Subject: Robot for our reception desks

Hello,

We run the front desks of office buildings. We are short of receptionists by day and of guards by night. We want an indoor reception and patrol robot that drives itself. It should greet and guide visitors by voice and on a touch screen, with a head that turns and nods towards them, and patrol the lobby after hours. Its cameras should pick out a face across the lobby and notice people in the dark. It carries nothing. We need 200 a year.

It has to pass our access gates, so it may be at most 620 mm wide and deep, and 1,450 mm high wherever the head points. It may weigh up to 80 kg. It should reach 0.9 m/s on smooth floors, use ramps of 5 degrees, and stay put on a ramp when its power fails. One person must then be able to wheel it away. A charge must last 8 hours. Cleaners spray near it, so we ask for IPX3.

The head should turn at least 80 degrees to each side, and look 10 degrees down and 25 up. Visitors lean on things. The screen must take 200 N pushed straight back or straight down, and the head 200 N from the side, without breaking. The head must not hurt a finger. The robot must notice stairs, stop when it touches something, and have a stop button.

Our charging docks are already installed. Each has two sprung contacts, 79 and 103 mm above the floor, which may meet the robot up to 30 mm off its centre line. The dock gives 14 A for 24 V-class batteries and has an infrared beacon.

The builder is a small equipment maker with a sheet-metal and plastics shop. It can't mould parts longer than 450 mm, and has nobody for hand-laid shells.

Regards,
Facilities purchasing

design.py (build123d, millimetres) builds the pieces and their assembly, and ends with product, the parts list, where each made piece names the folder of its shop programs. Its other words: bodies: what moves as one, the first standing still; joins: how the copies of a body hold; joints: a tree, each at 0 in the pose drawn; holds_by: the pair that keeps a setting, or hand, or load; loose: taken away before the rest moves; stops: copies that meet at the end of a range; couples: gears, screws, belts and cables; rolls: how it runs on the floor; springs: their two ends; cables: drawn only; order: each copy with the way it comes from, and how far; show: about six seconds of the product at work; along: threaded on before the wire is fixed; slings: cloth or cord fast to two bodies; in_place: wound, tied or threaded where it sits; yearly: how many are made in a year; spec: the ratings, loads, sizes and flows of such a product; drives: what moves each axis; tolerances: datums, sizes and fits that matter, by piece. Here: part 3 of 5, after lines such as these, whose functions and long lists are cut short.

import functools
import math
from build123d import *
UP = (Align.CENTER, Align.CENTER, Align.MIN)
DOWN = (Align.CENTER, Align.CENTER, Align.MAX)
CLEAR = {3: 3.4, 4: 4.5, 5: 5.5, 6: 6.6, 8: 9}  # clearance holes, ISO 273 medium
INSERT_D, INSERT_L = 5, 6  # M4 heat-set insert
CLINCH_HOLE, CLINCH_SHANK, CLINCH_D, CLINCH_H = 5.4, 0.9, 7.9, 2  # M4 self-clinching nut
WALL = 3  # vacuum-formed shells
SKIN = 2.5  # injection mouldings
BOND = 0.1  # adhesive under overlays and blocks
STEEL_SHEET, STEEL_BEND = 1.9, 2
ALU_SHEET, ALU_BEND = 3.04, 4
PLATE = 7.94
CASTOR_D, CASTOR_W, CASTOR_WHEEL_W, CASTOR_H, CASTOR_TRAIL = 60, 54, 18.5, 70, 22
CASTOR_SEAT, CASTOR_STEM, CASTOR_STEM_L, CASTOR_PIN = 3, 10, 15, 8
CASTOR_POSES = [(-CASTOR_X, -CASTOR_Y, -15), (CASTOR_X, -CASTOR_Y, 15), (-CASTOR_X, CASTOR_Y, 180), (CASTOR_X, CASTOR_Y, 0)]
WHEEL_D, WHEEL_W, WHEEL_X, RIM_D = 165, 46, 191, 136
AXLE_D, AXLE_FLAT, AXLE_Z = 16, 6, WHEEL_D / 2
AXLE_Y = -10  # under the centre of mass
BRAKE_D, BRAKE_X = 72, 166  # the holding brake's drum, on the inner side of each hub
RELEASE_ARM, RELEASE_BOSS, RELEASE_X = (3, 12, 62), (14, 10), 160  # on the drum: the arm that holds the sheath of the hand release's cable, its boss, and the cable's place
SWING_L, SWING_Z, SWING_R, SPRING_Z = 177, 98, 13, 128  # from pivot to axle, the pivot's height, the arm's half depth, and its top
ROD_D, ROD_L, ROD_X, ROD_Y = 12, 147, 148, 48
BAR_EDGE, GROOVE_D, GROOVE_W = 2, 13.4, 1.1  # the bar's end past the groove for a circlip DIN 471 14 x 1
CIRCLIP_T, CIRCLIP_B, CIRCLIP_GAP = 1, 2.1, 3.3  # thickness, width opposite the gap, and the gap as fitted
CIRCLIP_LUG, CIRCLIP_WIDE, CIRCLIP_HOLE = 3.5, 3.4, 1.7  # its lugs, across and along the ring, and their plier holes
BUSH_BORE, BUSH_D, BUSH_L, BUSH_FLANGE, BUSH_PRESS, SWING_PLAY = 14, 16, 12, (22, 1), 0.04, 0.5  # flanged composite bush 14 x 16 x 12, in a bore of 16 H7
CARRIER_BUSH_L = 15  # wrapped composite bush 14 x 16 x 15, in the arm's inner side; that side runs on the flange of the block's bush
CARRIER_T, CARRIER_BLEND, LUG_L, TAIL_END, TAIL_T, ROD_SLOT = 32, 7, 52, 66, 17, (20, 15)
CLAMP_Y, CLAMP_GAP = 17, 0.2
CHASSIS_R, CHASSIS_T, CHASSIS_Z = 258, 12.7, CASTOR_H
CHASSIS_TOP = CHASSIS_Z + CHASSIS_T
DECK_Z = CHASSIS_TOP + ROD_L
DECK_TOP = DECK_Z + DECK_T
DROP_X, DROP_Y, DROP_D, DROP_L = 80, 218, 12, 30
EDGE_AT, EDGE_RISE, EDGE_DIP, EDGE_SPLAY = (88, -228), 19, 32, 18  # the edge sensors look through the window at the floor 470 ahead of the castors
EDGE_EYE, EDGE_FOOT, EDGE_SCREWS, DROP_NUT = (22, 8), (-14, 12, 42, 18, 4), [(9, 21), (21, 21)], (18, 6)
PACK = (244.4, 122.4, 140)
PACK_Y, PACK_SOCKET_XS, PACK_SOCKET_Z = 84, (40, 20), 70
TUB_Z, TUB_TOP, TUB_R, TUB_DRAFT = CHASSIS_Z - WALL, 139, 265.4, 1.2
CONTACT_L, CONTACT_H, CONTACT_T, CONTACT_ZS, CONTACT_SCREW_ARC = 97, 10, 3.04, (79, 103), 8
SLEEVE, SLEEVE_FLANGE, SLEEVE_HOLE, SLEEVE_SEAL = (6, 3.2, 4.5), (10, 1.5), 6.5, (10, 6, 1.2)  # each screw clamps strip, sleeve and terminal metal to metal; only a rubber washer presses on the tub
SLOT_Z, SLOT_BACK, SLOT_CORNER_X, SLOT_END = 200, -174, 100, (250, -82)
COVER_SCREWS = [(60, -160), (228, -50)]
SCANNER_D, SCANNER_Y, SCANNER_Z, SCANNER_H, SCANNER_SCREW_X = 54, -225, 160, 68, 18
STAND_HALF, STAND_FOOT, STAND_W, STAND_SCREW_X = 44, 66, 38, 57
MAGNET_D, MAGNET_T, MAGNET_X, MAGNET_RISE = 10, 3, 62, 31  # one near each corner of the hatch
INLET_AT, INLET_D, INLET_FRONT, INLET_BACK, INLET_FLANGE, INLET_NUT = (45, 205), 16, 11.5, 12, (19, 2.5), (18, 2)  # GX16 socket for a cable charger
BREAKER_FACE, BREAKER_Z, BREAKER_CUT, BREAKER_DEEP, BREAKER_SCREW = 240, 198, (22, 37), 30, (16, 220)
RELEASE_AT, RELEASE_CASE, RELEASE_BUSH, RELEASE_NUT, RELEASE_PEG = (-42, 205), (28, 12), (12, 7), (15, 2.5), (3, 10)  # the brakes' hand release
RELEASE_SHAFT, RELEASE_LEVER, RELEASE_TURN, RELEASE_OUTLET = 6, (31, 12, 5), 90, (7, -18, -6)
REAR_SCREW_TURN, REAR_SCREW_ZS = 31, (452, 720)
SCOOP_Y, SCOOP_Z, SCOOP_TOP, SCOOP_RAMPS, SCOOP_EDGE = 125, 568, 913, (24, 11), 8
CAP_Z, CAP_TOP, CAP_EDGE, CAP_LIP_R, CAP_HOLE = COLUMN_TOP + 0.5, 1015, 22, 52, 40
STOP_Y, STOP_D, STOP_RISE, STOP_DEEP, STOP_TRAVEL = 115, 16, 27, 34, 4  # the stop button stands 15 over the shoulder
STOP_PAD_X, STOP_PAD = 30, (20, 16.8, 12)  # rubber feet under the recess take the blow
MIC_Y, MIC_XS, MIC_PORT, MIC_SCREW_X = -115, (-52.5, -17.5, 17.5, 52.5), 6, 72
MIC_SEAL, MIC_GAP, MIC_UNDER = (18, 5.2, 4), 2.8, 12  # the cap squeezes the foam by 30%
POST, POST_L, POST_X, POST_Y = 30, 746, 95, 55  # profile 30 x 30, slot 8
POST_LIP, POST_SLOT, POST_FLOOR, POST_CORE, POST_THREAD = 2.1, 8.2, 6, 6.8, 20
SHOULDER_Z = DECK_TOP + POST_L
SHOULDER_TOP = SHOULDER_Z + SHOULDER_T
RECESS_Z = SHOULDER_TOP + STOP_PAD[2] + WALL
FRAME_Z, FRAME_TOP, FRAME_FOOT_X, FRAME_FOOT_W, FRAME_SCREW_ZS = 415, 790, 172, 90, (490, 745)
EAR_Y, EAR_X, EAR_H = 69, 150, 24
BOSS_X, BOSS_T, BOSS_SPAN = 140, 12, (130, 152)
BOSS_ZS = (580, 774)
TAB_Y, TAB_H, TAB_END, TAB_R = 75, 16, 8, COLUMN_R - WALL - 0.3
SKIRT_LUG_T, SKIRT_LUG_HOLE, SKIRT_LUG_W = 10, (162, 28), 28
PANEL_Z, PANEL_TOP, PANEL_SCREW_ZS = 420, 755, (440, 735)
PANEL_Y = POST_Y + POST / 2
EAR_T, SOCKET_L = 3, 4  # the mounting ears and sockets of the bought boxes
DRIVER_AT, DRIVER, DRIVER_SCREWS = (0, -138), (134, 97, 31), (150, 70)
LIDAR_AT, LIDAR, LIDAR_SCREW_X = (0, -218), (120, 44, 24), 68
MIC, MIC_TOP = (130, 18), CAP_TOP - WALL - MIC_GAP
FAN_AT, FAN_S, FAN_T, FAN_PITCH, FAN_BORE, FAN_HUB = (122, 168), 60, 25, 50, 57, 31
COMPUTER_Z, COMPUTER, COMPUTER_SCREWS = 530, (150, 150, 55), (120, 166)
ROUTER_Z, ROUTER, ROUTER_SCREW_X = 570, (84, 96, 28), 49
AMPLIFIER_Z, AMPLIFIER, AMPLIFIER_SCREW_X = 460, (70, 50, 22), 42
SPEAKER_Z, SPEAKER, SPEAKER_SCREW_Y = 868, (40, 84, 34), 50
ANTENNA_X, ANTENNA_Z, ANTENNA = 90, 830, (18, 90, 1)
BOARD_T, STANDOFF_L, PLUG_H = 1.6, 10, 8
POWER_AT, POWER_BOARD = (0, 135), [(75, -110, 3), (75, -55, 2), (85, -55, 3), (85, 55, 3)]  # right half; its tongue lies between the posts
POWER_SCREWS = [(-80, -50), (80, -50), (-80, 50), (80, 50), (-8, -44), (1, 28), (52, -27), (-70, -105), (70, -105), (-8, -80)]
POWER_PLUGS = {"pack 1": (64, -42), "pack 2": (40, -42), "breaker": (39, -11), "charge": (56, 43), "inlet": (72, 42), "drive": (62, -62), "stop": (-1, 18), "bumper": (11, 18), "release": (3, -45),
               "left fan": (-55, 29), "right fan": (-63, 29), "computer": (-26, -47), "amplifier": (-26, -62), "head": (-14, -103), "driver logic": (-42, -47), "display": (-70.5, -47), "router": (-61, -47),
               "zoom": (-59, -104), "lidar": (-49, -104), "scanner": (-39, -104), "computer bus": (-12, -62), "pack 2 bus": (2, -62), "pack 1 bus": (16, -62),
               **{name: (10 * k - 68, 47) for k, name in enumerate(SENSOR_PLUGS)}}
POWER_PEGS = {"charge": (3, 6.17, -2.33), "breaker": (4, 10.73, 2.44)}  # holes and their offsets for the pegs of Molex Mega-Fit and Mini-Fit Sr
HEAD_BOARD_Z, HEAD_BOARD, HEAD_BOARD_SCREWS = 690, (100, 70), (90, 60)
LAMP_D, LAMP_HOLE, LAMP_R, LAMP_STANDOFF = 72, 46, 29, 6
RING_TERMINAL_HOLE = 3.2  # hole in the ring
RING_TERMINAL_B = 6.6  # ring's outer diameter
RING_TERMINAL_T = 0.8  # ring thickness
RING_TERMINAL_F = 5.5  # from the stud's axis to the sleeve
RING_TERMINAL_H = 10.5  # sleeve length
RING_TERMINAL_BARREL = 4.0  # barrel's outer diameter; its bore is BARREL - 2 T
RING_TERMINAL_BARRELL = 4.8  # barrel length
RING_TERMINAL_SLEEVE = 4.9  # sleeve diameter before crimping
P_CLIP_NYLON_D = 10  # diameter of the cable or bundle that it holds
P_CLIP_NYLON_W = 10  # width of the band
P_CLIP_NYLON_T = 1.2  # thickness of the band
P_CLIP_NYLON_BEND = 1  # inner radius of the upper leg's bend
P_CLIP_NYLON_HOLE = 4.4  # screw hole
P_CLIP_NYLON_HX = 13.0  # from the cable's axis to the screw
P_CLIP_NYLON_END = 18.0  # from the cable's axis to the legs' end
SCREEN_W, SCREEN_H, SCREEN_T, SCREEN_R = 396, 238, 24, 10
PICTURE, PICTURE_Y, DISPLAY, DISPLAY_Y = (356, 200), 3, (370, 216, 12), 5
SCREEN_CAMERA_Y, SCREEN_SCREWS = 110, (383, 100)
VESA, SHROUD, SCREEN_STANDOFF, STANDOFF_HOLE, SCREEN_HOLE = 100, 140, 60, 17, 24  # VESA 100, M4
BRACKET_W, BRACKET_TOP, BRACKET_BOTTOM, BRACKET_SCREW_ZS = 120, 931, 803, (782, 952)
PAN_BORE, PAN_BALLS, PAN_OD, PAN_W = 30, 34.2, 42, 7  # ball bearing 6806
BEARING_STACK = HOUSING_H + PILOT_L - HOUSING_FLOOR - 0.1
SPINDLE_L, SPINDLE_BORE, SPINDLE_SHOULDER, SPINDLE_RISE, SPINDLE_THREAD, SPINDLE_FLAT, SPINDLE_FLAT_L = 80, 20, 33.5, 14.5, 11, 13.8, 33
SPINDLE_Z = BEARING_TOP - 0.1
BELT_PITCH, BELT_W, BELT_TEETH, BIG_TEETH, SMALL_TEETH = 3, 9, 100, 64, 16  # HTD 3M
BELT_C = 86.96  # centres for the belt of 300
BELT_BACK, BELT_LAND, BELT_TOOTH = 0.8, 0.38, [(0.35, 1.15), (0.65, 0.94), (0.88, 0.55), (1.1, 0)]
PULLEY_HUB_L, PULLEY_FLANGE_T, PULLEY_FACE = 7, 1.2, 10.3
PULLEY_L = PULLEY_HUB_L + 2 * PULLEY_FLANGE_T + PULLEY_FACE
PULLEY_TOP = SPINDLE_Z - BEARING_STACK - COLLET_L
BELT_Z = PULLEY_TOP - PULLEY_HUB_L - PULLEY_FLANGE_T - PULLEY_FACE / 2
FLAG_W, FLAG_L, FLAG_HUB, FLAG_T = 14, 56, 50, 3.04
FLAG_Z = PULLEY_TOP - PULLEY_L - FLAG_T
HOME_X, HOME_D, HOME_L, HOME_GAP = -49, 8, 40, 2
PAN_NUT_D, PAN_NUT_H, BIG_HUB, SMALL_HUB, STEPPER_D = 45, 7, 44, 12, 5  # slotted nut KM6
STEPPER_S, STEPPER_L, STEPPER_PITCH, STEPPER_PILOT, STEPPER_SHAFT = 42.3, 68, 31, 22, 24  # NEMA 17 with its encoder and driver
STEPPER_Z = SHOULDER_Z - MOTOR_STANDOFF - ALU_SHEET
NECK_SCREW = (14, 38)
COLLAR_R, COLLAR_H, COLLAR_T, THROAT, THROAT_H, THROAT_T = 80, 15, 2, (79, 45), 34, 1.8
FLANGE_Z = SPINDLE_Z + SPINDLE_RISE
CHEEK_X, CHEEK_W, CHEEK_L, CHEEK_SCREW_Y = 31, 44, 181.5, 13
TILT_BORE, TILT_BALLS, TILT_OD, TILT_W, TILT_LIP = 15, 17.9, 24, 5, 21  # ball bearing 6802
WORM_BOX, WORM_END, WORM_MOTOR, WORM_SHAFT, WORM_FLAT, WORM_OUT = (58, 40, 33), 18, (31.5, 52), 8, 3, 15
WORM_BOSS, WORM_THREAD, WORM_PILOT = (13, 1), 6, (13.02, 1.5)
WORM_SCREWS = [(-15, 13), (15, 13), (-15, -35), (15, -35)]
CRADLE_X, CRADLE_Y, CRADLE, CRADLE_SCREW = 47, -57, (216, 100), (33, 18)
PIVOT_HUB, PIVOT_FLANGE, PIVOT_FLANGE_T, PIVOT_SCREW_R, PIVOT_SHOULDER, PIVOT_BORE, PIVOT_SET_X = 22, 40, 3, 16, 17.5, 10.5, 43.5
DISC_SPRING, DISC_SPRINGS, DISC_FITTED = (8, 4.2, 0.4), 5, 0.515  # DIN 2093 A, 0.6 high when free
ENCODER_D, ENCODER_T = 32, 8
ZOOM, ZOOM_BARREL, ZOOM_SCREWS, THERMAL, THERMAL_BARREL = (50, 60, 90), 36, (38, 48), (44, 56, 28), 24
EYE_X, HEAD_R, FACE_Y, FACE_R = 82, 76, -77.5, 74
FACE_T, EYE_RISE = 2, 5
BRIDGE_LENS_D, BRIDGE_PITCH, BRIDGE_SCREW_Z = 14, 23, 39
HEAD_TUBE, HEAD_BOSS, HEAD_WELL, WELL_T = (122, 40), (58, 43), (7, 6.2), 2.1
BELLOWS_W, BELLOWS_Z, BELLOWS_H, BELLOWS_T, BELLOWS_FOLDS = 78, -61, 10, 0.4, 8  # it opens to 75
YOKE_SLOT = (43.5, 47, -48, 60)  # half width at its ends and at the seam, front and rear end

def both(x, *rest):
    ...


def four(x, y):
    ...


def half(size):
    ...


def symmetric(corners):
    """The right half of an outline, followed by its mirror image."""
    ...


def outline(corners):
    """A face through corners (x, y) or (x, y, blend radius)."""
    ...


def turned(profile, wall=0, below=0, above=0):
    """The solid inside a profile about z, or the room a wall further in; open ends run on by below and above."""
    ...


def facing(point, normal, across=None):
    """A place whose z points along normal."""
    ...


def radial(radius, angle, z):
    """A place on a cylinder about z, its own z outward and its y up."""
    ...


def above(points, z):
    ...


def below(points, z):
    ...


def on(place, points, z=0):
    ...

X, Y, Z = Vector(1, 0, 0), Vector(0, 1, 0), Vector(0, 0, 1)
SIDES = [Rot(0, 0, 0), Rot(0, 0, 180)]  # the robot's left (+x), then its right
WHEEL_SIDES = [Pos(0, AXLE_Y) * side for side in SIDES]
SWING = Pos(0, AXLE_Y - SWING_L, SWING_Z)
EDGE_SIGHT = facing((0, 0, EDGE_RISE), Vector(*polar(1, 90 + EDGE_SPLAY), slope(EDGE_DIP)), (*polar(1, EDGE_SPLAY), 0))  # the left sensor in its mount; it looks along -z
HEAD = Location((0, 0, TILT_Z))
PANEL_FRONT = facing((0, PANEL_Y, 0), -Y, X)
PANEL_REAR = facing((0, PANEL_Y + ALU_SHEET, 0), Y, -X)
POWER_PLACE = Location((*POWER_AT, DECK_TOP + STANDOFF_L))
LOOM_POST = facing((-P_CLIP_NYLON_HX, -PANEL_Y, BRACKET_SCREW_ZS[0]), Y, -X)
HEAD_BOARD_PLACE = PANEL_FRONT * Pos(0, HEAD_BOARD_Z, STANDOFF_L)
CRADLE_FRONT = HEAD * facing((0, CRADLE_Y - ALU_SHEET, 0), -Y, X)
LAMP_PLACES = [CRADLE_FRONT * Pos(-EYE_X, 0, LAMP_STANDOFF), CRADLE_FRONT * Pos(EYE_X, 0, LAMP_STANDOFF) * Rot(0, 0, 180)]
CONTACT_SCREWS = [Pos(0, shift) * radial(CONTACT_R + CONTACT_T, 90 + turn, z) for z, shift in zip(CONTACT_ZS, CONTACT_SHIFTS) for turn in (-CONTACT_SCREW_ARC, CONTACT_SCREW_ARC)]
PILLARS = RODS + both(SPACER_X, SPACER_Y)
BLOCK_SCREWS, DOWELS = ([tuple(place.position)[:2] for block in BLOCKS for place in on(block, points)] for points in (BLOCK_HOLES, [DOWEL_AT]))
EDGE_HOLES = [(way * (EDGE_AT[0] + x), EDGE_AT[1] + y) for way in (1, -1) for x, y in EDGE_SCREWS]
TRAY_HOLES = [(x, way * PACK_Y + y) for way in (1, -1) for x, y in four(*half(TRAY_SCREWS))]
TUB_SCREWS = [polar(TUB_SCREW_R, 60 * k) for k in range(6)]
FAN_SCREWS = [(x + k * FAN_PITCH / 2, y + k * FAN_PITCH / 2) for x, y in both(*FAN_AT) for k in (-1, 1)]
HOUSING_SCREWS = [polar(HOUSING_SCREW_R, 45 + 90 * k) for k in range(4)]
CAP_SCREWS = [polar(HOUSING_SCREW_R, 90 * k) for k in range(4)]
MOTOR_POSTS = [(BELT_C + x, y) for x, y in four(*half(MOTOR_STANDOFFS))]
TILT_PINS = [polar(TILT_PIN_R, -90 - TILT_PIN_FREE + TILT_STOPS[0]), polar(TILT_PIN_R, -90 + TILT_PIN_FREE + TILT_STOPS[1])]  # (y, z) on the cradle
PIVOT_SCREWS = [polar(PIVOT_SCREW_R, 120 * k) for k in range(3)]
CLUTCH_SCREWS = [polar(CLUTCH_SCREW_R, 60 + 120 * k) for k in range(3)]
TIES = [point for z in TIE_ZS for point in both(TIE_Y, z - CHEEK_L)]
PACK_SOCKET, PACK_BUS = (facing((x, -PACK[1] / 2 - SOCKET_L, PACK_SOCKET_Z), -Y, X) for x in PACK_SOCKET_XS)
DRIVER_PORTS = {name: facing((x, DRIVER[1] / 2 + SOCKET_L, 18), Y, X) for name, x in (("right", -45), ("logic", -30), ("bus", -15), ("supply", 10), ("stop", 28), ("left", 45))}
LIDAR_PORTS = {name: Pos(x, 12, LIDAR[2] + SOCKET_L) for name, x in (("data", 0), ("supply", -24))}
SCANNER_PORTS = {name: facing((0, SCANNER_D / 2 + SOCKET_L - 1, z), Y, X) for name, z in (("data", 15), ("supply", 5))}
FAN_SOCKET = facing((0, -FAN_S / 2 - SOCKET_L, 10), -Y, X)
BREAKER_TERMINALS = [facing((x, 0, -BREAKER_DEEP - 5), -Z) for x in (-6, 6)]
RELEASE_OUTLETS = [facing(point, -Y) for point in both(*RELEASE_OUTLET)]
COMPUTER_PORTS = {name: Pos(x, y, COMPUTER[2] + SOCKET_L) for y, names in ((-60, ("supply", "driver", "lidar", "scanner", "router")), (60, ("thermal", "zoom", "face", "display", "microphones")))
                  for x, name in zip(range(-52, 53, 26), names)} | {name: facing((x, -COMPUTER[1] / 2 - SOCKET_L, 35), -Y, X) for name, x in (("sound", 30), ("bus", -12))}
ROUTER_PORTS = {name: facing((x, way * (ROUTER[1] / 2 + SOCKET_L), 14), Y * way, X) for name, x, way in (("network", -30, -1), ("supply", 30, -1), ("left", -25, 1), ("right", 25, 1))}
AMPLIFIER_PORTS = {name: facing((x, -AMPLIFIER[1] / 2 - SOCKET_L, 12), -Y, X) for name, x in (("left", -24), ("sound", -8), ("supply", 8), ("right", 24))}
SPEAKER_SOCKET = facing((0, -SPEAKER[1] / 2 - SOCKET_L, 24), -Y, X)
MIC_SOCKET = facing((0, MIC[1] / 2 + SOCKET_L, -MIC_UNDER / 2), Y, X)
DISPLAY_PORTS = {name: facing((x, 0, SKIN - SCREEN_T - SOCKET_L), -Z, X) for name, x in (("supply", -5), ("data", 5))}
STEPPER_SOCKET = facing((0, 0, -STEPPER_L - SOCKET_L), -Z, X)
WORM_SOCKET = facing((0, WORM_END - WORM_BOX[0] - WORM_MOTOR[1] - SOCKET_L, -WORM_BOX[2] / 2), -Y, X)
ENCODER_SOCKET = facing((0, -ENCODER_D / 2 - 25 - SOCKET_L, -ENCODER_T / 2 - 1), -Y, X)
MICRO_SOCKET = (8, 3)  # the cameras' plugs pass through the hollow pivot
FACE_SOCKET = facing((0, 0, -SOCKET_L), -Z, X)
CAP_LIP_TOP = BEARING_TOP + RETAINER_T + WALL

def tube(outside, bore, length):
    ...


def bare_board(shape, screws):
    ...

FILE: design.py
def make_power_board():
    with BuildPart() as board:
        add(bare_board(outline(symmetric(POWER_BOARD)), POWER_SCREWS))
        for name, (d, x, y) in POWER_PEGS.items():
            with Locations(POWER_PLUGS[name]), Locations(*both(x, y)):
                Hole(d / 2)
    return board.part


def make_head_board():
    return bare_board(RectangleRounded(*HEAD_BOARD, 3), four(*half(HEAD_BOARD_SCREWS)))


def make_lamp_board():
    with BuildPart() as board:
        add(tube(LAMP_D, LAMP_HOLE, BOARD_T))
        with Locations((0, -LAMP_R), (0, LAMP_R)):
            Hole(1.6)
    return board.part


# ---------------------------------------------------------------- bought fasteners

SCREW_HEADS = {"ISO4762": {3: (5.5, 3), 4: (7, 4), 5: (8.5, 5), 6: (10, 6), 8: (13, 8)}, "ISO7380": {3: (5.7, 1.65), 4: (7.6, 2.2), 5: (9.5, 2.75)},
               "ISO10642": {3: (6.7, 1.86), 6: (13.44, 3.72)}, "TAPPING": {2.9: (5.5, 2.4)}, "ISO4026": {3: (3, 0), 4: (4, 0)}}


@functools.cache
def screw(kind, m, length):
    d, h = SCREW_HEADS[kind][m]
    with BuildPart() as piece:
        Cylinder(m / 2, length, align=DOWN)
        if kind == "ISO10642":
            Cone(m / 2, d / 2, h, align=DOWN)
        elif h:
            Cylinder(d / 2, h, align=UP)
            fillet(piece.edges().group_by(Axis.Z)[-1], h / 10 if kind == "ISO4762" else h * 0.7)
        with BuildSketch(Plane.XY.offset(piece.part.bounding_box().max.Z)):
            RegularPolygon(m * (0.4 if kind == "ISO4762" else 0.3 if h else 0.25), 6, major_radius=False)
        extrude(amount=-m * 0.4, mode=Mode.SUBTRACT)
    return piece.part


def hexagon_nut(m, across, height):
    with BuildPart() as nut:
        with BuildSketch():
            RegularPolygon(across / 2, 6, major_radius=False, rotation=30)
            Circle(m / 2, mode=Mode.SUBTRACT)
        extrude(amount=height)
    return nut.part


def standoff(m, across, length, stud):
    with BuildPart() as piece:
        with BuildSketch():
            RegularPolygon(across / 2, 6, major_radius=False, rotation=30)
        extrude(amount=length)
        Cylinder(m / 2, stud, align=DOWN)
        with Locations((0, 0, length)):
            Hole(m / 2, min(2 * m, length - 1))
    return piece.part


def stop_pin(d, length, m):
    with BuildPart() as pin:
        Cylinder(d / 2, length, align=UP)
        fillet(pin.edges().group_by(Axis.Z)[-1], 1)
        Cylinder(m / 2, m + 1, align=DOWN)
    return pin.part


def make_slot_nut():
    """Its sprung ball bears on the floor of the slot, and keeps it where it is put."""
    with BuildPart() as nut:
        extrude(Plane.YZ.offset(-6) * outline(symmetric([(5.2, -5.2), (8, -2.4), (8, 0), (3.9, 0), (3.9, 1.6)])), 16)
        with Locations((6.5, 0, 1.75 + POST_LIP + POST_FLOOR - POST / 2)):
            Sphere(1.75)
        Hole(2.5)
    return nut.part


def dowel(d, length):
    with BuildPart() as pin:
        Cylinder(d / 2, length, align=UP)
        chamfer(pin.edges().filter_by(GeomType.CIRCLE), d / 10)
    return pin.part


def make_swing_circlip():
    """Sprung into its groove; the ring thins toward its lugs."""
    inner, across = GROOVE_D / 2, (CIRCLIP_GAP + CIRCLIP_WIDE) / 2
    with BuildPart() as ring:
        with BuildSketch() as flat:
            with Locations((0, 0.2 * CIRCLIP_B)):
                Circle(inner + 0.8 * CIRCLIP_B)
            with Locations(*both(across, -0.6 * inner)):
                Rectangle(CIRCLIP_WIDE, inner + CIRCLIP_LUG, align=(Align.CENTER, Align.MAX))
            Circle(inner + CIRCLIP_LUG, mode=Mode.INTERSECT)
            Circle(inner, mode=Mode.SUBTRACT)
            Rectangle(CIRCLIP_GAP, inner + 2 * CIRCLIP_LUG, align=(Align.CENTER, Align.MAX), mode=Mode.SUBTRACT)
            fillet(flat.vertices(), 0.15 * CIRCLIP_B)
            with Locations(*both(across, -math.sqrt((inner + CIRCLIP_LUG - CIRCLIP_HOLE) ** 2 - across**2))):
                Circle(CIRCLIP_HOLE / 2, mode=Mode.SUBTRACT)
        extrude(amount=CIRCLIP_T)
    return ring.part


def make_swing_bush():
    """Its outside as bought, its bore as fitted."""
    with BuildPart() as bush:
        Cylinder((BUSH_D + BUSH_PRESS) / 2, BUSH_L - BUSH_FLANGE[1], align=DOWN)
        chamfer(bush.edges().group_by(Axis.Z)[0], 0.3)
        Cylinder(BUSH_FLANGE[0] / 2, BUSH_FLANGE[1], align=UP)
        Hole(BUSH_BORE / 2 + 0.01)
    return bush.part


def make_carrier_bush():
    """Its outside as bought, its bore as fitted."""
    with BuildPart() as bush:
        Cylinder((BUSH_D + BUSH_PRESS) / 2, CARRIER_BUSH_L, align=UP)
        chamfer(bush.edges().filter_by(GeomType.CIRCLE), 0.3)
        Hole(BUSH_BORE / 2 + 0.01)
    return bush.part


def make_clutch_spring():
    """Disc springs stacked face to face, at their fitted height."""
    outside, bore, t = DISC_SPRING
    edges = [((bore if k % 2 else outside) / 2, k * DISC_FITTED, (outside if k % 2 else bore) / 2) for k in range(DISC_SPRINGS)]
    with BuildPart() as stack:
        for foot, z, head in edges:
            revolve(Plane.XZ * outline([(foot, z - 0.01 * bool(z)), (head, z + DISC_FITTED - t), (head, z + DISC_FITTED), (foot, z + t)]), Axis.Z)
    return stack.part


def make_stop_pad():
    with BuildPart() as foot:
        Cone(STOP_PAD[1] / 2, STOP_PAD[0] / 2, STOP_PAD[2], align=DOWN)
    return foot.part


def make_bellows():
    """About the tilt axis. Its end flaps are bonded to the throat and to the front edge of the head's slot, and keep fingers out."""
    front, rear = YOKE_SLOT[2] + BOND / 2, -THROAT[1] / 2 - THROAT_T - 1.5 * BOND
    pitch, deep = (rear - front - BELLOWS_T) / BELLOWS_FOLDS, 4 * BELLOWS_T
    pleats = [(front + BELLOWS_T / 2 + k * pitch, BELLOWS_Z - (BELLOWS_H - deep) * (k % 2)) for k in range(BELLOWS_FOLDS + 1)]
    with BuildPart() as bellows:
        with BuildSketch(Plane.YZ):
            add(outline(pleats + [(y, z - deep) for y, z in pleats[::-1]]))
            with Locations((front + BELLOWS_T / 2, BELLOWS_Z), (rear - BELLOWS_T / 2, BELLOWS_Z)):
                Rectangle(BELLOWS_T, BELLOWS_H, align=(Align.CENTER, Align.MAX))
        extrude(amount=BELLOWS_W / 2, both=True)
    return bellows.part


def make_insert():
    with BuildPart() as insert:
        Cylinder(INSERT_D / 2, INSERT_L, align=DOWN)
        Hole(2)
    return insert.part


def make_clinch_nut():
    with BuildPart() as nut:
        Cylinder(CLINCH_D / 2, CLINCH_H, align=UP)
        Cylinder(CLINCH_HOLE / 2, CLINCH_SHANK, align=DOWN)
        Hole(2)
    return nut.part


def make_ring_terminal_terminal():
    with BuildPart() as terminal:
        with BuildSketch():
            Circle(RING_TERMINAL_B / 2)
            with Locations((RING_TERMINAL_F / 2 - 0.1, 0)):
                Rectangle(RING_TERMINAL_F - 0.2, 0.85 * RING_TERMINAL_BARREL)  # the neck, which runs into the barrel
            Circle(RING_TERMINAL_HOLE / 2, mode=Mode.SUBTRACT)
        extrude(amount=RING_TERMINAL_T)
        with BuildSketch(Plane.YZ.offset(RING_TERMINAL_F - 0.8)):
            with Locations((0, RING_TERMINAL_BARREL / 2)):
                Circle(RING_TERMINAL_BARREL / 2)
                Circle(RING_TERMINAL_BARREL / 2 - RING_TERMINAL_T, mode=Mode.SUBTRACT)
        extrude(amount=RING_TERMINAL_BARRELL)
    return terminal.part


def make_ring_terminal_sleeve():
    with BuildPart() as sleeve:
        with BuildSketch(Plane.YZ.offset(RING_TERMINAL_F)):
            with Locations((0, RING_TERMINAL_BARREL / 2)):
                Circle(RING_TERMINAL_SLEEVE / 2)
                Circle(RING_TERMINAL_BARREL / 2 + 0.03, mode=Mode.SUBTRACT)
        extrude(amount=RING_TERMINAL_H)
        fillet(sleeve.edges().filter_by(GeomType.CIRCLE).group_by(Axis.X)[-1].sort_by(SortBy.RADIUS)[-1], 0.2)
    return sleeve.part


def make_p_clip_nylon_band():
    r, b = P_CLIP_NYLON_D / 2 + P_CLIP_NYLON_T / 2, P_CLIP_NYLON_BEND + P_CLIP_NYLON_T / 2  # to the middle of the band: the loop, the upper leg's bend
    zl, zu = r + P_CLIP_NYLON_T / 2, 1.5 * P_CLIP_NYLON_T + 0.2
    fall = math.asin((zl - zu - b) / (r + b))
    xb = (r + b) * math.cos(fall)
    deg = math.degrees(fall)
    with BuildPart() as band:
        with BuildLine(Plane.XZ) as path:
            Line((P_CLIP_NYLON_END, P_CLIP_NYLON_T / 2), (0, P_CLIP_NYLON_T / 2))
            CenterArc((0, zl), r, -90, -270 - deg)
            CenterArc((xb, zu + b), b, 180 - deg, 90 + deg)
            Line((xb, zu), (P_CLIP_NYLON_END, zu))
        with BuildSketch(Plane(origin=(P_CLIP_NYLON_END, 0, P_CLIP_NYLON_T / 2), x_dir=(0, 1, 0), z_dir=(-1, 0, 0))):
            Rectangle(P_CLIP_NYLON_W, P_CLIP_NYLON_T)
        sweep(path=path.line)
        with Locations((P_CLIP_NYLON_HX, 0)):
            Cylinder(P_CLIP_NYLON_HOLE / 2, 10, mode=Mode.SUBTRACT)
        fillet(band.edges().filter_by(Axis.Z).group_by(Axis.X)[-1], 0.4 * P_CLIP_NYLON_W)  # the legs' rounded ends
    return band.part


def make_magnet():
    with BuildPart() as magnet:
        Cylinder(MAGNET_D / 2, MAGNET_T, align=UP)
    return magnet.part


def grommet(hole, bore, panel, lip):
    with BuildPart() as ring:
        with Locations((0, 0, -1.1), (0, 0, panel + 1.1)):
            Cylinder(hole / 2 + lip, 2.2)
        fillet(ring.edges(), 0.6)
        Cylinder(hole / 2, panel, align=UP)
        Hole(bore / 2)
    return ring.part


def race(outside, bore, width):
    with BuildPart() as ring:
        add(tube(outside, bore, width))
        chamfer(ring.edges().filter_by(GeomType.CIRCLE), 0.3)
    return ring.part


def make_pan_nut():
    with BuildPart() as nut:
        add(tube(PAN_NUT_D, PAN_BORE, PAN_NUT_H))
        with PolarLocations(PAN_NUT_D / 2, 4):
            Box(4, 5, 2 * PAN_NUT_H, mode=Mode.SUBTRACT)
    return nut.part

# ---------------------------------------------------------------- bought wheels and drives

def make_castor_stem():
    with BuildPart() as stem:
        Cylinder(CASTOR_STEM / 2, CASTOR_STEM_L, align=UP)
        chamfer(stem.edges().sort_by(Axis.Z)[-1], 1)
        with BuildSketch():
            RegularPolygon(CASTOR_STEM * 0.8, 6, major_radius=False)
        extrude(amount=-CASTOR_SEAT)
        Cylinder(CASTOR_PIN / 2, CASTOR_D / 2, align=DOWN)
    return stem.part


def make_castor_hood():
    gap, axle = CASTOR_W - 2 * CASTOR_WHEEL_W, facing((CASTOR_TRAIL, 0, CASTOR_D / 2 - CASTOR_H), Y, X)
    with BuildPart() as hood:
        with BuildSketch(Plane.XZ):
            with Locations((CASTOR_TRAIL, CASTOR_D / 2 - CASTOR_H)):
                Circle(CASTOR_D / 2 + 3)
                Rectangle(3 * CASTOR_D, 3 * CASTOR_D, rotation=10, align=(Align.CENTER, Align.MAX), mode=Mode.SUBTRACT)
        extrude(amount=CASTOR_W / 2 - 0.5, both=True)
        fillet(hood.edges().filter_by(GeomType.CIRCLE), 1.5)
        with Locations((0, 0, -CASTOR_SEAT - 0.1)):
            Cylinder(gap / 2 + 1.5, CASTOR_D / 2, align=DOWN)
        with Locations(axle * Pos(0, 0, (CASTOR_W + gap) / 4), axle * Pos(0, 0, -(CASTOR_W + gap) / 4)):
            Cylinder(CASTOR_D / 2 + 1, CASTOR_WHEEL_W, mode=Mode.SUBTRACT)
        with Locations(axle):
            Cylinder(CASTOR_D * 0.3, gap)
            Cylinder(3.1, CASTOR_W, mode=Mode.SUBTRACT)
        Cylinder(CASTOR_PIN / 2 + 0.1, CASTOR_D / 2 + 0.1, align=DOWN, mode=Mode.SUBTRACT)
    return hood.part


def make_castor_wheels():
    inner, outer, r = CASTOR_W / 2 - CASTOR_WHEEL_W + 0.3, CASTOR_W / 2, CASTOR_D / 2
    section = [(inner, 3), (inner, r, 2.5), (outer, r, 2.5), (outer, r * 0.72), (outer - 1.5, r * 0.72), (outer - 1.5, r * 0.24), (outer, r * 0.24), (outer, 0)]
    with BuildPart() as wheels:
        revolve(Plane.YZ * outline(symmetric(section)), Axis.Y)
    return wheels.part


def make_hub_stator():
    """About the wheel's centre, x outward, with the drum of its brake and the arm of its hand release. The cable leaves through the shaft."""
    end, shoulder, brake = ROD_X - CARRIER_T / 2 - WHEEL_X, ROD_X + CARRIER_T / 2 - WHEEL_X, BRAKE_X - WHEEL_X
    with BuildPart() as stator:
        revolve(outline([(end, 0), (end, AXLE_D / 2), (shoulder, AXLE_D / 2), (shoulder, 12), (brake, 12), (brake, BRAKE_D / 2, 1), (-14, BRAKE_D / 2), (-14, 58), (14, 58), (14, 0)]), Axis.X)
        with Locations((end, 0, -AXLE_FLAT)):
            Box(CARRIER_T, AXLE_D, AXLE_D, align=(Align.MIN, Align.CENTER, Align.MAX), mode=Mode.SUBTRACT)
        with Locations((brake + RELEASE_ARM[0], 0, RELEASE_ARM[2])):
            Box(*RELEASE_ARM, align=(Align.MAX, Align.CENTER, Align.MAX))
            Box(RELEASE_BOSS[0], RELEASE_ARM[1], RELEASE_BOSS[1], align=(Align.MAX, Align.CENTER, Align.MAX))
    return stator.part


def make_hub_rotor():
    w, r = WHEEL_W / 2 - 2, RIM_D / 2
    with BuildPart() as rotor:
        revolve(outline([(14.1, 0), (14.1, 58.5), (-14.1, 58.5), (-14.1, BRAKE_D / 2 + 0.05), (-w, BRAKE_D / 2 + 0.05), (-w, r), (w, r), (w, r - 8), (w - 3, r - 12), (w - 3, 24), (w, 20), (w, 0)]), Axis.X)
    return rotor.part


def make_tyre():
    with BuildPart() as tyre:
        revolve(outline(symmetric([(WHEEL_W / 2, RIM_D / 2), (WHEEL_W / 2, WHEEL_D / 2, 12)])), Axis.X)
    return tyre.part


def pulley(teeth, hub, bore, set_screw):
    """The hub's end on z = 0, its set screw along y."""
    r = teeth * BELT_PITCH / (2 * math.pi) - BELT_LAND
    with BuildPart() as piece:
        with BuildSketch(Plane.XY.offset(PULLEY_HUB_L + PULLEY_FLANGE_T)):
            Circle(r)
            with PolarLocations(r, teeth):
                SlotOverall(2.6, 2, mode=Mode.SUBTRACT)
        extrude(amount=PULLEY_FACE)
        with Locations((0, 0, PULLEY_HUB_L), (0, 0, PULLEY_L - PULLEY_FLANGE_T)):
            Cylinder(r + 1.75, PULLEY_FLANGE_T, align=UP)
        Cylinder(hub / 2, PULLEY_HUB_L, align=UP)
        Hole(bore / 2)
        with Locations(facing((0, hub / 2, PULLEY_HUB_L / 2), Y)):
            Hole(set_screw / 2, hub / 2)
    return piece.part


def make_pan_belt():
    r1, r2 = (teeth * BELT_PITCH / (2 * math.pi) for teeth in (BIG_TEETH, SMALL_TEETH))
    a = math.asin((r1 - r2) / BELT_C)
    wrap, run, length = r1 * (math.pi / 2 + a), BELT_C * math.cos(a), BELT_TEETH * BELT_PITCH

    def point(s, out):
        """So far along the pitch line from the back of the big pulley, and so far outside it."""
        side, s = math.copysign(1, length / 2 - s % length), min(s % length, -s % length)
        if s < wrap:
            return -(r1 + out) * math.cos(s / r1), side * (r1 + out) * math.sin(s / r1)
        if s < wrap + run:
            return (r1 + out) * math.sin(a) + (s - wrap) * math.cos(a), side * ((r1 + out) * math.cos(a) - (s - wrap) * math.sin(a))
        return BELT_C + (r2 + out) * math.cos((length / 2 - s) / r2), side * (r2 + out) * math.sin((length / 2 - s) / r2)

    with BuildPart() as belt:
        with BuildSketch():
            with BuildLine():
                big = ThreePointArc(*[point(s, BELT_BACK) for s in (-wrap, 0, wrap)])
                small = ThreePointArc(*[point(s, BELT_BACK) for s in (wrap + run, length / 2, -wrap - run)])
                Line(big @ 1, small @ 0)
                Line(small @ 1, big @ 0)
            make_face()
            add(outline([point(k * BELT_PITCH + u, -BELT_LAND - depth) for k in range(BELT_TEETH) for u, depth in symmetric(BELT_TOOTH[::-1])[::-1]]), mode=Mode.SUBTRACT)
        extrude(amount=BELT_W / 2, both=True)
    return belt.part


def sockets(places, size=(12, 8)):
    """Keyed sockets whose mouths lie at the places."""
    with BuildPart() as shells:
        with Locations(*places):
            Box(*size, SOCKET_L + 1, align=DOWN)
    return shells.part


def make_pan_motor():
    with BuildPart() as motor:
        Box(STEPPER_S, STEPPER_S, STEPPER_L, align=DOWN)
        chamfer(motor.edges().filter_by(Axis.Z), 4.5)
        Cylinder(STEPPER_PILOT / 2, 2, align=UP)
        Hole(STEPPER_D / 2 + 0.03, 30)
        Cylinder(STEPPER_D / 2 + 0.03, 2, align=UP, mode=Mode.SUBTRACT)
        with GridLocations(STEPPER_PITCH, STEPPER_PITCH, 2, 2):
            Hole(1.5, 4.5)
        add(sockets([STEPPER_SOCKET]))
    return motor.part


def flatted_shaft(d, flat, out, flat_length, inside):
    with BuildPart() as shaft:
        with Locations((0, 0, -inside)):
            Cylinder(d / 2, inside + out, align=UP)
        with Locations((0, flat, out)):
            Box(d, d, flat_length, align=(Align.CENTER, Align.MIN, Align.MAX), mode=Mode.SUBTRACT)
    return shaft.part


def make_tilt_motor():
    """The output face on z = 0, the motor hanging toward -y."""
    (length, width, depth), (d, long) = WORM_BOX, WORM_MOTOR
    with BuildPart() as motor:
        with BuildSketch():
            with Locations((0, WORM_END)):
                RectangleRounded(width, length, 4, align=(Align.CENTER, Align.MAX))
        extrude(amount=-depth)
        with Locations(facing((0, WORM_END - length, -depth / 2), -Y)):
            Cylinder(d / 2, long, align=UP)
        Hole(WORM_SHAFT / 2 + 0.03, 25)
        add(tube(WORM_BOSS[0], WORM_SHAFT + 0.06, WORM_BOSS[1]))
        with Locations(*WORM_SCREWS):
            Hole(2, WORM_THREAD)
        add(sockets([WORM_SOCKET], (8, 6)))
    return motor.part


def make_tilt_encoder():
    """The reader, about the tilt axis; it lies on the inside of a cheek."""
    with BuildPart() as reader:
        with BuildSketch():
            with Locations((0, -ENCODER_D / 2 + 3)):
                RectangleRounded(CHEEK_W - 4, 28, 3, align=(Align.CENTER, Align.MAX))
            Circle(ENCODER_D / 2 + 0.5, mode=Mode.SUBTRACT)
        extrude(amount=-ENCODER_T - 2)
        with Locations(*WORM_SCREWS[2:]):
            Hole(2, 8)
        add(sockets([ENCODER_SOCKET], (8, 6)))
    return reader.part


def make_fan_frame():
    with BuildPart() as frame:
        with BuildSketch():
            RectangleRounded(FAN_S, FAN_S, 4)
            Circle(FAN_BORE / 2, mode=Mode.SUBTRACT)
            with GridLocations(FAN_PITCH, FAN_PITCH, 2, 2):
                Circle(CLEAR[4] / 2, mode=Mode.SUBTRACT)
        extrude(amount=FAN_T)
        with BuildSketch():
            Circle(FAN_HUB / 2)
            with PolarLocations(FAN_S / 4, 4):
                Rectangle(FAN_S / 2 - 1, 3.8)
        extrude(amount=3)
        Cylinder(1.5, FAN_T - 5, align=UP)
        add(sockets([FAN_SOCKET], (6, 5)))
    return frame.part


def make_fan_rotor():
    with BuildPart() as rotor:
        with Locations((0, 0, 3.1)):
            Cylinder(FAN_HUB / 2, FAN_T - 3.6, align=UP)
        with Locations(*[Rot(0, 0, 360 / 7 * k) * Location((FAN_BORE / 2 - 9.5, 0, FAN_T / 2 + 1.5), (55, 0, 0)) for k in range(7)]):
            Box(15, 22, 1)
        Cylinder(1.55, FAN_T - 4.9, align=UP, mode=Mode.SUBTRACT)
    return rotor.part



def eared_box(size, screws, hole, ports, socket=(12, 8)):
    """A case that stands on z = 0, on a flange with its screw holes."""
    with BuildPart() as case:
        with BuildSketch():
            RectangleRounded(size[0], size[1], 3)
        extrude(amount=size[2])
        with BuildSketch():
            RectangleRounded(*(max(side - 1, 2 * max(p[k] for p in screws) + 2.4 * hole) for k, side in enumerate(size[:2])), 4)
            with Locations(*screws):
                Circle(CLEAR[hole] / 2, mode=Mode.SUBTRACT)
        extrude(amount=EAR_T)
        add(sockets(ports, socket))
    return case.part


def make_battery_pack():
    with BuildPart() as pack:
        Box(*PACK, align=UP)
        fillet(pack.edges(), 4)
        add(sockets([PACK_SOCKET], (16, 9)))
        add(sockets([PACK_BUS], (10, 6)))
    return pack.part


def make_wheel_driver():
    return eared_box(DRIVER, four(*half(DRIVER_SCREWS)), 4, DRIVER_PORTS.values())


def make_lidar():
    return eared_box(LIDAR, both(LIDAR_SCREW_X, 0), 4, LIDAR_PORTS.values())


def make_computer():
    with BuildPart() as computer:
        add(eared_box(COMPUTER, four(*half(COMPUTER_SCREWS)), 4, COMPUTER_PORTS.values()))
        with Locations((0, 0, COMPUTER[2])):
            with GridLocations(9, 0, 15, 1):
                Box(6, 90, 12, align=DOWN, mode=Mode.SUBTRACT)  # cooling fins
        Box(COMPUTER[0] - 20, COMPUTER[1] - 3, 1.5, align=UP, mode=Mode.SUBTRACT)  # it stands on its rim
    return computer.part


def make_router():
    return eared_box(ROUTER, both(ROUTER_SCREW_X, 0), 3, ROUTER_PORTS.values())


def make_amplifier():
    return eared_box(AMPLIFIER, both(AMPLIFIER_SCREW_X, 0), 3, AMPLIFIER_PORTS.values())


def make_speaker():
    with BuildPart() as speaker:
        add(eared_box(SPEAKER, [(0, -SPEAKER_SCREW_Y), (0, SPEAKER_SCREW_Y)], 5, [SPEAKER_SOCKET]))
        with BuildSketch(Plane.XY.offset(SPEAKER[2])):
            SlotOverall(SPEAKER[1] - 12, SPEAKER[0] - 8, rotation=90)
        extrude(amount=-5, taper=55, mode=Mode.SUBTRACT)
    return speaker.part


def make_microphones():
    """Its flange lies under the shoulder plate."""
    seat = SHOULDER_Z - EAR_T
    with BuildPart() as array:
        with BuildSketch():
            RectangleRounded(*MIC, 3)
        extrude(amount=-MIC_UNDER)
        add(eared_box((*MIC, MIC_TOP - seat), both(MIC_SCREW_X, 0), 4, [MIC_SOCKET]))
        with Locations(*[(x, 0, MIC_TOP - seat) for x in MIC_XS]):
            Cylinder(MIC_PORT / 2 - 0.4, CAP_TOP - MIC_TOP, align=UP)  # ports with membranes, level with the shoulder
    return array.part


def flat_strip(size):
    with BuildPart() as strip:
        Box(*size, align=UP)
    return strip.part


def make_scanner():
    with BuildPart() as scanner:
        r, waist = SCANNER_D / 2, SLOT_Z + 2 - SCANNER_Z
        add(turned([(0, 0), (r, 0), (r, waist + 6), (r - 1.5, waist + 7), (r - 2.5, waist + 17), (r - 1.5, waist + 18), (r - 2, SCANNER_H, 3), (0, SCANNER_H)]))
        with Locations(*[facing((x, 0, 0), -Z) for x in (-SCANNER_SCREW_X, SCANNER_SCREW_X)]):
            Hole(1.5, 8)
        add(sockets(SCANNER_PORTS.values(), (8, 8)))
    return scanner.part


def barrel(d, length):
    """A round sensor that looks along -z from z = 0."""
    with BuildPart() as sensor:
        Cylinder(d / 2, length, align=UP)
        chamfer(sensor.edges().filter_by(GeomType.CIRCLE), 0.4)
    return sensor.part


def make_breaker():
    with BuildPart() as breaker:
        Box(BREAKER_CUT[0] - 0.2, BREAKER_CUT[1] - 0.2, BREAKER_DEEP, align=DOWN)
        Box(BREAKER_CUT[0] + 4, BREAKER_CUT[1] + 5, 3, align=UP)
        extrude(Plane.YZ * outline([(-14, 3), (14, 3), (14, 10), (0, 6), (-14, 4)]), 8, both=True)
        for way in (-1, 1):  # its clips catch behind the bracket
            extrude(Plane.YZ * outline([(way * (BREAKER_CUT[1] / 2 + y), -STEEL_SHEET - z) for y, z in ((-1, 0), (0.5, 0), (-0.1, 6), (-1, 6))]), 5, both=True)
        with Locations(*BREAKER_TERMINALS):
            Cylinder(2.5, 6, align=DOWN)
    return breaker.part


def round_socket(pins):
    """The back of the panel on z = 0."""
    with BuildPart() as inlet:
        Cylinder(INLET_D / 2, INLET_FRONT, align=UP)
        Cylinder(INLET_FLANGE[0] / 2, INLET_FLANGE[1], align=DOWN)
        Cylinder(INLET_D / 2, INLET_BACK, align=DOWN)
        with Locations((0, 0, INLET_FRONT)):
            Hole(6.6, INLET_FRONT - 1)
        with PolarLocations(3.8, pins):
            Cylinder(1, INLET_FRONT - 2, align=UP)
    return inlet.part


def make_release_case():
    """The back of the panel on z = 0. Its drum pulls both cables, and has a detent at each end of its turn."""
    with BuildPart() as case:
        Cylinder(RELEASE_CASE[0] / 2, RELEASE_CASE[1], align=DOWN)
        Cylinder(RELEASE_BUSH[0] / 2, RELEASE_BUSH[1], align=UP)
        with Locations((0, RELEASE_PEG[1])):
            Cylinder(RELEASE_PEG[0] / 2, STEEL_SHEET, align=UP)
        with Locations(*RELEASE_OUTLETS):
            Cylinder(3, RELEASE_CASE[1], align=DOWN)
        with Locations((0, 0, RELEASE_BUSH[1])):
            Hole(RELEASE_SHAFT / 2 + 0.03, 2 * RELEASE_BUSH[1] + 0.1)
    return case.part


def make_release_lever():
    length, width, height = RELEASE_LEVER
    with BuildPart() as lever:
        with BuildSketch(Plane.XY.offset(RELEASE_BUSH[1] + 0.1)):
            with Locations((0, (width - length) / 2)):
                SlotOverall(length, width, rotation=90)
        extrude(amount=height)
        fillet(lever.edges().group_by(Axis.Z)[-1], 1)
        Cylinder(RELEASE_SHAFT / 2, 2 * RELEASE_BUSH[1] + 0.2)
    return lever.part


def make_encoder_ring():
    with BuildPart() as ring:
        add(tube(ENCODER_D, TILT_BORE + 0.03, ENCODER_T))
        with Locations(facing((0, ENCODER_D / 2, ENCODER_T / 2), Y)):
            Hole(1.5, ENCODER_D / 2)
    return ring.part


def make_stop_body():
    with BuildPart() as body:
        Cylinder(10, 5, align=UP)
        fillet(body.edges().group_by(Axis.Z)[-1], 1.2)
        Cylinder(STOP_D / 2, 10, align=DOWN)
        Cylinder(STOP_D / 2 - 1, STOP_DEEP, align=DOWN)
        with Locations((0, 0, 5)):
            Hole(6.6, 4 + STOP_TRAVEL)
    return body.part


def make_stop_head():
    with BuildPart() as head:
        add(turned([(0, 1), (6.55, 1), (6.55, STOP_RISE - 14), (15, STOP_RISE - 14, 1.5), (15, STOP_RISE, 7), (0, STOP_RISE)]))
    return head.part


def make_display():
    """In the screen's plane, with its touch glass, its camera and a VESA 100 back."""
    with BuildPart() as display:
        with Locations((0, DISPLAY_Y, -SKIN)):
            Box(*DISPLAY, align=DOWN)
        with BuildSketch(Plane.XY.offset(-SKIN)):
            with Locations((0, PICTURE_Y)):
                RectangleRounded(PICTURE[0] - 1, PICTURE[1] - 1, 2)
            with Locations((0, SCREEN_CAMERA_Y)):
                Circle(2)
        extrude(amount=SKIN - 0.5)
        with Locations((0, 0, SKIN - SCREEN_T)):
            Box(2 * VESA, VESA + 30, SCREEN_T / 2, align=UP)
        with Locations(*[facing((x, y, SKIN - SCREEN_T), -Z) for x, y in four(VESA / 2, VESA / 2)]):
            Hole(2, 8)
        add(sockets(DISPLAY_PORTS.values(), (8, 12)))
    return display.part


def camera(size, barrel_d, *ports):
    """Its mounting face on z = 0, its lens toward +z."""
    with BuildPart() as body:
        with BuildSketch():
            RectangleRounded(size[0], size[1], 2)
        extrude(amount=-size[2])
        Cylinder(barrel_d / 2, CRADLE_Y - FACE_Y - 1.5, align=UP)
        with GridLocations(*ZOOM_SCREWS, 2, 2):
            Hole(1.5, 7)
        add(sockets(ports, MICRO_SOCKET))
    return body.part


def make_face_camera():
    """Colour lens, infrared lamp and infrared lens in a row."""
    deep = CRADLE_Y - ALU_SHEET - FACE_Y
    with BuildPart() as body:
        add(eared_box((20, 2 * BRIDGE_PITCH + 20, deep - SKIN - 1), [(0, -BRIDGE_SCREW_Z), (0, BRIDGE_SCREW_Z)], 3, [FACE_SOCKET * Rot(0, 0, 90)], MICRO_SOCKET))
        with GridLocations(0, BRIDGE_PITCH, 1, 3):
            Cylinder(BRIDGE_LENS_D / 2 - 0.5, deep + FACE_T, align=UP)
            with Locations((0, 0, deep + FACE_T)):
                Hole(BRIDGE_LENS_D / 2 - 3, 1)
    return body.part


# ---------------------------------------------------------------- where the copies stand

OVER = Rot(180, 0, 0)
QUARTERS = [Rot(0, 0, 0), Rot(0, 180, 0), Rot(180, 0, 0), Rot(0, 0, 180)]  # rear left, rear right, front left, front right
CASTORS = [Location((x, y, CASTOR_H), (0, 0, turn)) for x, y, turn in CASTOR_POSES]
CASTOR_AXLES = [castor * Pos(CASTOR_TRAIL, 0, CASTOR_D / 2 - CASTOR_H) for castor in CASTORS]
WHEELS = [side * Pos(WHEEL_X, 0, AXLE_Z) for side in WHEEL_SIDES]
CARRIERS = above(both(ROD_X, AXLE_Y)[::-1], AXLE_Z)
BAR_SIDES = [SWING * side * facing((0, 0, 0), X, Y) for side in SIDES]  # z runs outward from the bar's middle
EDGE_MOUNTS = above(both(*EDGE_AT)[::-1], DECK_TOP)
EDGE_SENSORS = [EDGE_MOUNTS[0] * EDGE_SIGHT, EDGE_MOUNTS[1] * Rot(0, 0, -2 * EDGE_SPLAY) * EDGE_SIGHT]
CLAMPS = [carrier * Pos(0, 0, -AXLE_FLAT - PLATE) for carrier in CARRIERS]
PACKS = [side * Pos(0, PACK_Y, CHASSIS_Z) for side in SIDES]
DROPS = four(DROP_X, DROP_Y)
CONTACT_SLEEVES = [place * Pos(0, 0, -CONTACT_T - 0.02) * OVER for place in CONTACT_SCREWS]
TERMINAL_TURNS = {2: -45, 1: -135}  # plus and minus, by the screws that carry them
TERMINALS = [CONTACT_SLEEVES[k] * Location((0, 0, SLEEVE[2] + SLEEVE_FLANGE[1]), (0, 0, turn)) for k, turn in TERMINAL_TURNS.items()]
CONTACT_SEATS = [place * Pos(0, 0, SLEEVE[2] + SLEEVE_FLANGE[1] + RING_TERMINAL_T * (k in TERMINAL_TURNS)) for k, place in enumerate(CONTACT_SLEEVES)]
SCANNER = Pos(0, SCANNER_Y, SCANNER_Z)
BREAKER = facing((0, BREAKER_FACE, BREAKER_Z), Y, -X)
DRIVER_PLACE, LIDAR_PLACE, FANS = Pos(*DRIVER_AT, DECK_TOP), Pos(*LIDAR_AT, DECK_TOP), above(both(*FAN_AT)[::-1], DECK_TOP)
COMPUTER_PLACE, ROUTER_PLACE, AMPLIFIER_PLACE = PANEL_FRONT * Pos(0, COMPUTER_Z), PANEL_REAR * Pos(0, ROUTER_Z), PANEL_REAR * Pos(0, AMPLIFIER_Z)
SPEAKERS = [facing((x, -PANEL_Y, SPEAKER_Z), -Y, X) for x in (POST_X, -POST_X)]
ANTENNAS = [facing((x, SCOOP_Y - WALL, ANTENNA_Z), -Y, X) for x in (ANTENNA_X, -ANTENNA_X)]
MIC_PLACE, STOP_PLACE = Pos(0, MIC_Y, SHOULDER_Z - EAR_T), Pos(0, STOP_Y, RECESS_Z)
LUG_Z = FRAME_Z + ALU_SHEET + SKIRT_LUG_T / 2
FRONT_BOSSES = [Pos(0, 0, z) * quarter for z in BOSS_ZS for quarter in QUARTERS[2:]]
TAB_SPACERS = [radial(TAB_R, turn, REAR_SCREW_ZS[0]) for turn in (REAR_SCREW_TURN, 180 - REAR_SCREW_TURN)]
BOSS_FACE = facing((BOSS_X, EAR_Y, 0), -Y, X)
SLOTS = ([facing((way * (POST_X + POST / 2), y, z), X * way, Z) for way in (1, -1) for y in (-POST_Y, POST_Y) for z in FRAME_SCREW_ZS]  # side frames, panel, screen bracket, speakers
         + [facing((x, way * PANEL_Y, z), Y * way, Z) for way, zs in ((1, PANEL_SCREW_ZS), (-1, BRACKET_SCREW_ZS), (-1, (SPEAKER_Z - SPEAKER_SCREW_Y, SPEAKER_Z + SPEAKER_SCREW_Y))) for x in (POST_X, -POST_X) for z in zs])
PAN_BEARINGS = [Pos(0, 0, SPINDLE_Z - depth) for depth in (BEARING_STACK, PAN_W)]
SPINDLE_PULLEY, STEPPER = Pos(0, 0, PULLEY_TOP) * Rot(0, 180, 0), Pos(BELT_C, 0, STEPPER_Z)
MOTOR_PULLEY = Pos(BELT_C, 0, BELT_Z - PULLEY_FACE / 2 - PULLEY_FLANGE_T - PULLEY_HUB_L)
HOME_Z = FLAG_Z + FLAG_T + HOME_GAP
PIVOTS = [HEAD * side * facing((0, 0, 0), X, Y) for side in SIDES]
CHEEKS = [pivot_place * Pos(0, 0, CHEEK_X) for pivot_place in PIVOTS]
ARM_PIVOTS = [HEAD * quarter * facing((0, 0, 0), X, Y) for quarter in QUARTERS[:2]]
CLUTCH = ARM_PIVOTS[0] * Pos(0, 0, CRADLE_X + ALU_SHEET)
CLUTCH_SEATS = [place * OVER for place in on(ARM_PIVOTS[0], CLUTCH_SCREWS, CRADLE_X)]
ENCODER_RING = CHEEKS[1] * Pos(0, 0, -ENCODER_T - 1)
FACE = HEAD * facing((0, FACE_Y, 0), -Y, X)
TILT_PIN_PLACES = [HEAD * facing((-CRADLE_X, y, z), X) for y, z in TILT_PINS]
LOOM_CLIP = LOOM_POST * Pos(0, 0, SCREEN_STANDOFF)
CLINCH_NUTS = (  # in the side frames' feet and tabs, the panel, the cradle's arms and behind the tilt stops
    [place for way in (1, -1) for place in below([(way * SKIRT_LUG_HOLE[0], y) for y in (-SKIRT_LUG_HOLE[1], SKIRT_LUG_HOLE[1])], FRAME_Z)
     + [radial(TAB_R - ALU_SHEET, 90 - way * (90 - REAR_SCREW_TURN), z) * OVER for z in REAR_SCREW_ZS]]
    + [place * OVER for place in on(COMPUTER_PLACE, four(*half(COMPUTER_SCREWS)), -ALU_SHEET)]
    + [HEAD * facing((x, CRADLE_Y + ALU_SHEET, z), Y) for x in (CRADLE_SCREW[0], -CRADLE_SCREW[0]) for z in (-CRADLE_SCREW[1], CRADLE_SCREW[1])]
    + [place * Pos(0, 0, -ALU_SHEET) * OVER for place in TILT_PIN_PLACES])
CAMERAS = [HEAD * facing((x, CRADLE_Y, 0), -Y, X) for x in (EYE_X, -EYE_X)]

# Every screw: standard, thread, length and places
SCREWS = {
    "Nylon-patch tub screw": ("ISO7380", 4, 10, below(TUB_SCREWS, TUB_Z)),
    "Contact screw": ("ISO10642", 3, 16, CONTACT_SCREWS),
    "Thread-lock chassis screw": ("ISO4762", 6, 25, below(PILLARS, CHASSIS_Z)),
    "Thread-lock block screw": ("ISO4762", 6, 40, above(BLOCK_SCREWS, SWING_Z + SWING_R)),
    "Thread-lock clamp screw": ("ISO4762", 6, 20, [clamp * Pos(0, y) * OVER for clamp in CLAMPS for y in (-CLAMP_Y, CLAMP_Y)]),
    "Nylon-patch tray screw": ("ISO7380", 5, 12, below(TRAY_HOLES, CHASSIS_Z - STEEL_SHEET)),
    "Scanner screw": ("ISO7380", 3, 8, below(both(SCANNER_SCREW_X, SCANNER_Y), SCANNER_Z - STEEL_SHEET)),
    "Stand screw": ("ISO4762", 5, 10, above(both(STAND_SCREW_X, SCANNER_Y), CHASSIS_TOP + STEEL_SHEET)),
    "Thread-lock post foot screw": ("ISO4762", 8, 20, below(four(POST_X, POST_Y), DECK_Z)),
    "Cover screw": ("ISO7380", 4, 8, below([p for at in COVER_SCREWS for p in both(*at)], DECK_Z - WALL)),
    "Breaker bracket screw": ("ISO7380", 4, 8, below(both(*BREAKER_SCREW), DECK_Z - STEEL_SHEET)),
    "Thread-lock deck screw": ("ISO4762", 6, 20, above(PILLARS, DECK_TOP)),
    "Thread-lock driver screw": ("ISO7380", 4, 8, on(DRIVER_PLACE, four(*half(DRIVER_SCREWS)), EAR_T)),
    "Lidar screw": ("ISO7380", 4, 8, on(LIDAR_PLACE, both(LIDAR_SCREW_X, 0), EAR_T)),
    "Edge mount screw": ("ISO7380", 4, 10, above(EDGE_HOLES, DECK_TOP + EDGE_FOOT[4])),
    "Fan screw": ("ISO7380", 4, 30, above(FAN_SCREWS, DECK_TOP + FAN_T)),
    "Board screw": ("ISO7380", 3, 6, on(POWER_PLACE, POWER_SCREWS, BOARD_T) + on(HEAD_BOARD_PLACE, four(*half(HEAD_BOARD_SCREWS)), BOARD_T)),
    "Frame screw": ("ISO4762", 5, 10, [slot * Pos(0, 0, ALU_SHEET) for slot in SLOTS[:16]]),
    "Speaker screw": ("ISO7380", 5, 10, [slot * Pos(0, 0, EAR_T) for slot in SLOTS[16:]]),
    "Computer screw": ("ISO7380", 4, 8, on(COMPUTER_PLACE, four(*half(COMPUTER_SCREWS)), EAR_T)),
    "Router screw": ("ISO7380", 3, 6, on(ROUTER_PLACE, both(ROUTER_SCREW_X, 0), EAR_T) + on(AMPLIFIER_PLACE, both(AMPLIFIER_SCREW_X, 0), EAR_T)),
    "Skirt screw": ("ISO7380", 4, 16, above(four(*SKIRT_LUG_HOLE), LUG_Z + SKIRT_LUG_T / 2)),
    "Thread-lock housing screw": ("ISO4762", 5, 16, below(HOUSING_SCREWS, SHOULDER_Z)),
    "Microphone screw": ("ISO7380", 4, 8, below(both(MIC_SCREW_X, MIC_Y), SHOULDER_Z - EAR_T)),
    "Thread-lock post head screw": ("ISO4762", 8, 20, above(four(POST_X, POST_Y), SHOULDER_TOP)),
    "Nylon-patch cap screw": ("ISO7380", 4, 12, above(CAP_SCREWS, CAP_LIP_TOP)),
    "Thread-lock stepper screw": ("ISO4762", 3, 6, on(STEPPER, four(STEPPER_PITCH / 2, STEPPER_PITCH / 2), ALU_SHEET)),
    "Thread-lock motor plate screw": ("ISO4762", 5, 10, below(MOTOR_POSTS, STEPPER_Z)),
    "Thread-lock motor pulley set screw": ("ISO4026", 3, 4, [MOTOR_PULLEY * facing((0, STEPPER_D / 2 - 0.5 + 4, PULLEY_HUB_L / 2), Y)]),

    "Thread-lock spindle pulley set screw": ("ISO4026", 4, 8, [SPINDLE_PULLEY * facing((0, SPINDLE_FLAT + 8, PULLEY_HUB_L / 2), Y)]),
    "Nylon-patch cheek screw": ("ISO4762", 4, 16, below(four(CHEEK_X + PLATE / 2, CHEEK_SCREW_Y), FLANGE_Z)),
    "Nylon-patch neck screw": ("ISO7380", 4, 10, below(four(*NECK_SCREW), FLANGE_Z - SKIN)),
    "Thread-lock yoke screw": ("ISO7380", 4, 12, on(CHEEKS[0], WORM_SCREWS, PLATE) + on(CHEEKS[1], WORM_SCREWS[2:], PLATE)),
    "Thread-lock tie screw": ("ISO10642", 6, 20, [place for side in CHEEKS for place in on(side, TIES, PLATE)]),
    "Thread-lock cradle screw": ("ISO7380", 4, 8, on(CRADLE_FRONT, four(*CRADLE_SCREW))),
    "Thread-lock pivot screw": ("ISO7380", 3, 6, on(ARM_PIVOTS[1], PIVOT_SCREWS, CRADLE_X + ALU_SHEET + PIVOT_FLANGE_T)),
    "Thread-lock clutch screw": ("ISO7380", 4, 12, [seat * Pos(0, 0, DISC_SPRINGS * DISC_FITTED) for seat in CLUTCH_SEATS]),
    "Thread-lock encoder set screw": ("ISO4026", 3, 8, [ENCODER_RING * facing((0, TILT_BORE / 2 + 8, ENCODER_T / 2), Y)]),
    "Thread-lock pivot set screw": ("ISO4026", 4, 8, [ARM_PIVOTS[0] * facing((0, WORM_FLAT + 8, PIVOT_SET_X), Y)]),
    "Camera screw": ("ISO7380", 3, 8, [place for camera_place in CAMERAS for place in on(camera_place, four(*half(ZOOM_SCREWS)), ALU_SHEET)]),
    "Face camera screw": ("ISO7380", 3, 6, on(CRADLE_FRONT, [(0, -BRIDGE_SCREW_Z), (0, BRIDGE_SCREW_Z)], EAR_T)),
    "Lamp screw": ("ISO7380", 3, 5, [place for lamp in LAMP_PLACES for place in on(lamp, [(0, -LAMP_R), (0, LAMP_R)], BOARD_T)]),
    "Head front screw": ("TAPPING", 2.9, 9.5, [place * OVER for place in on(CRADLE_FRONT, four(*HEAD_BOSS), -ALU_SHEET)]),
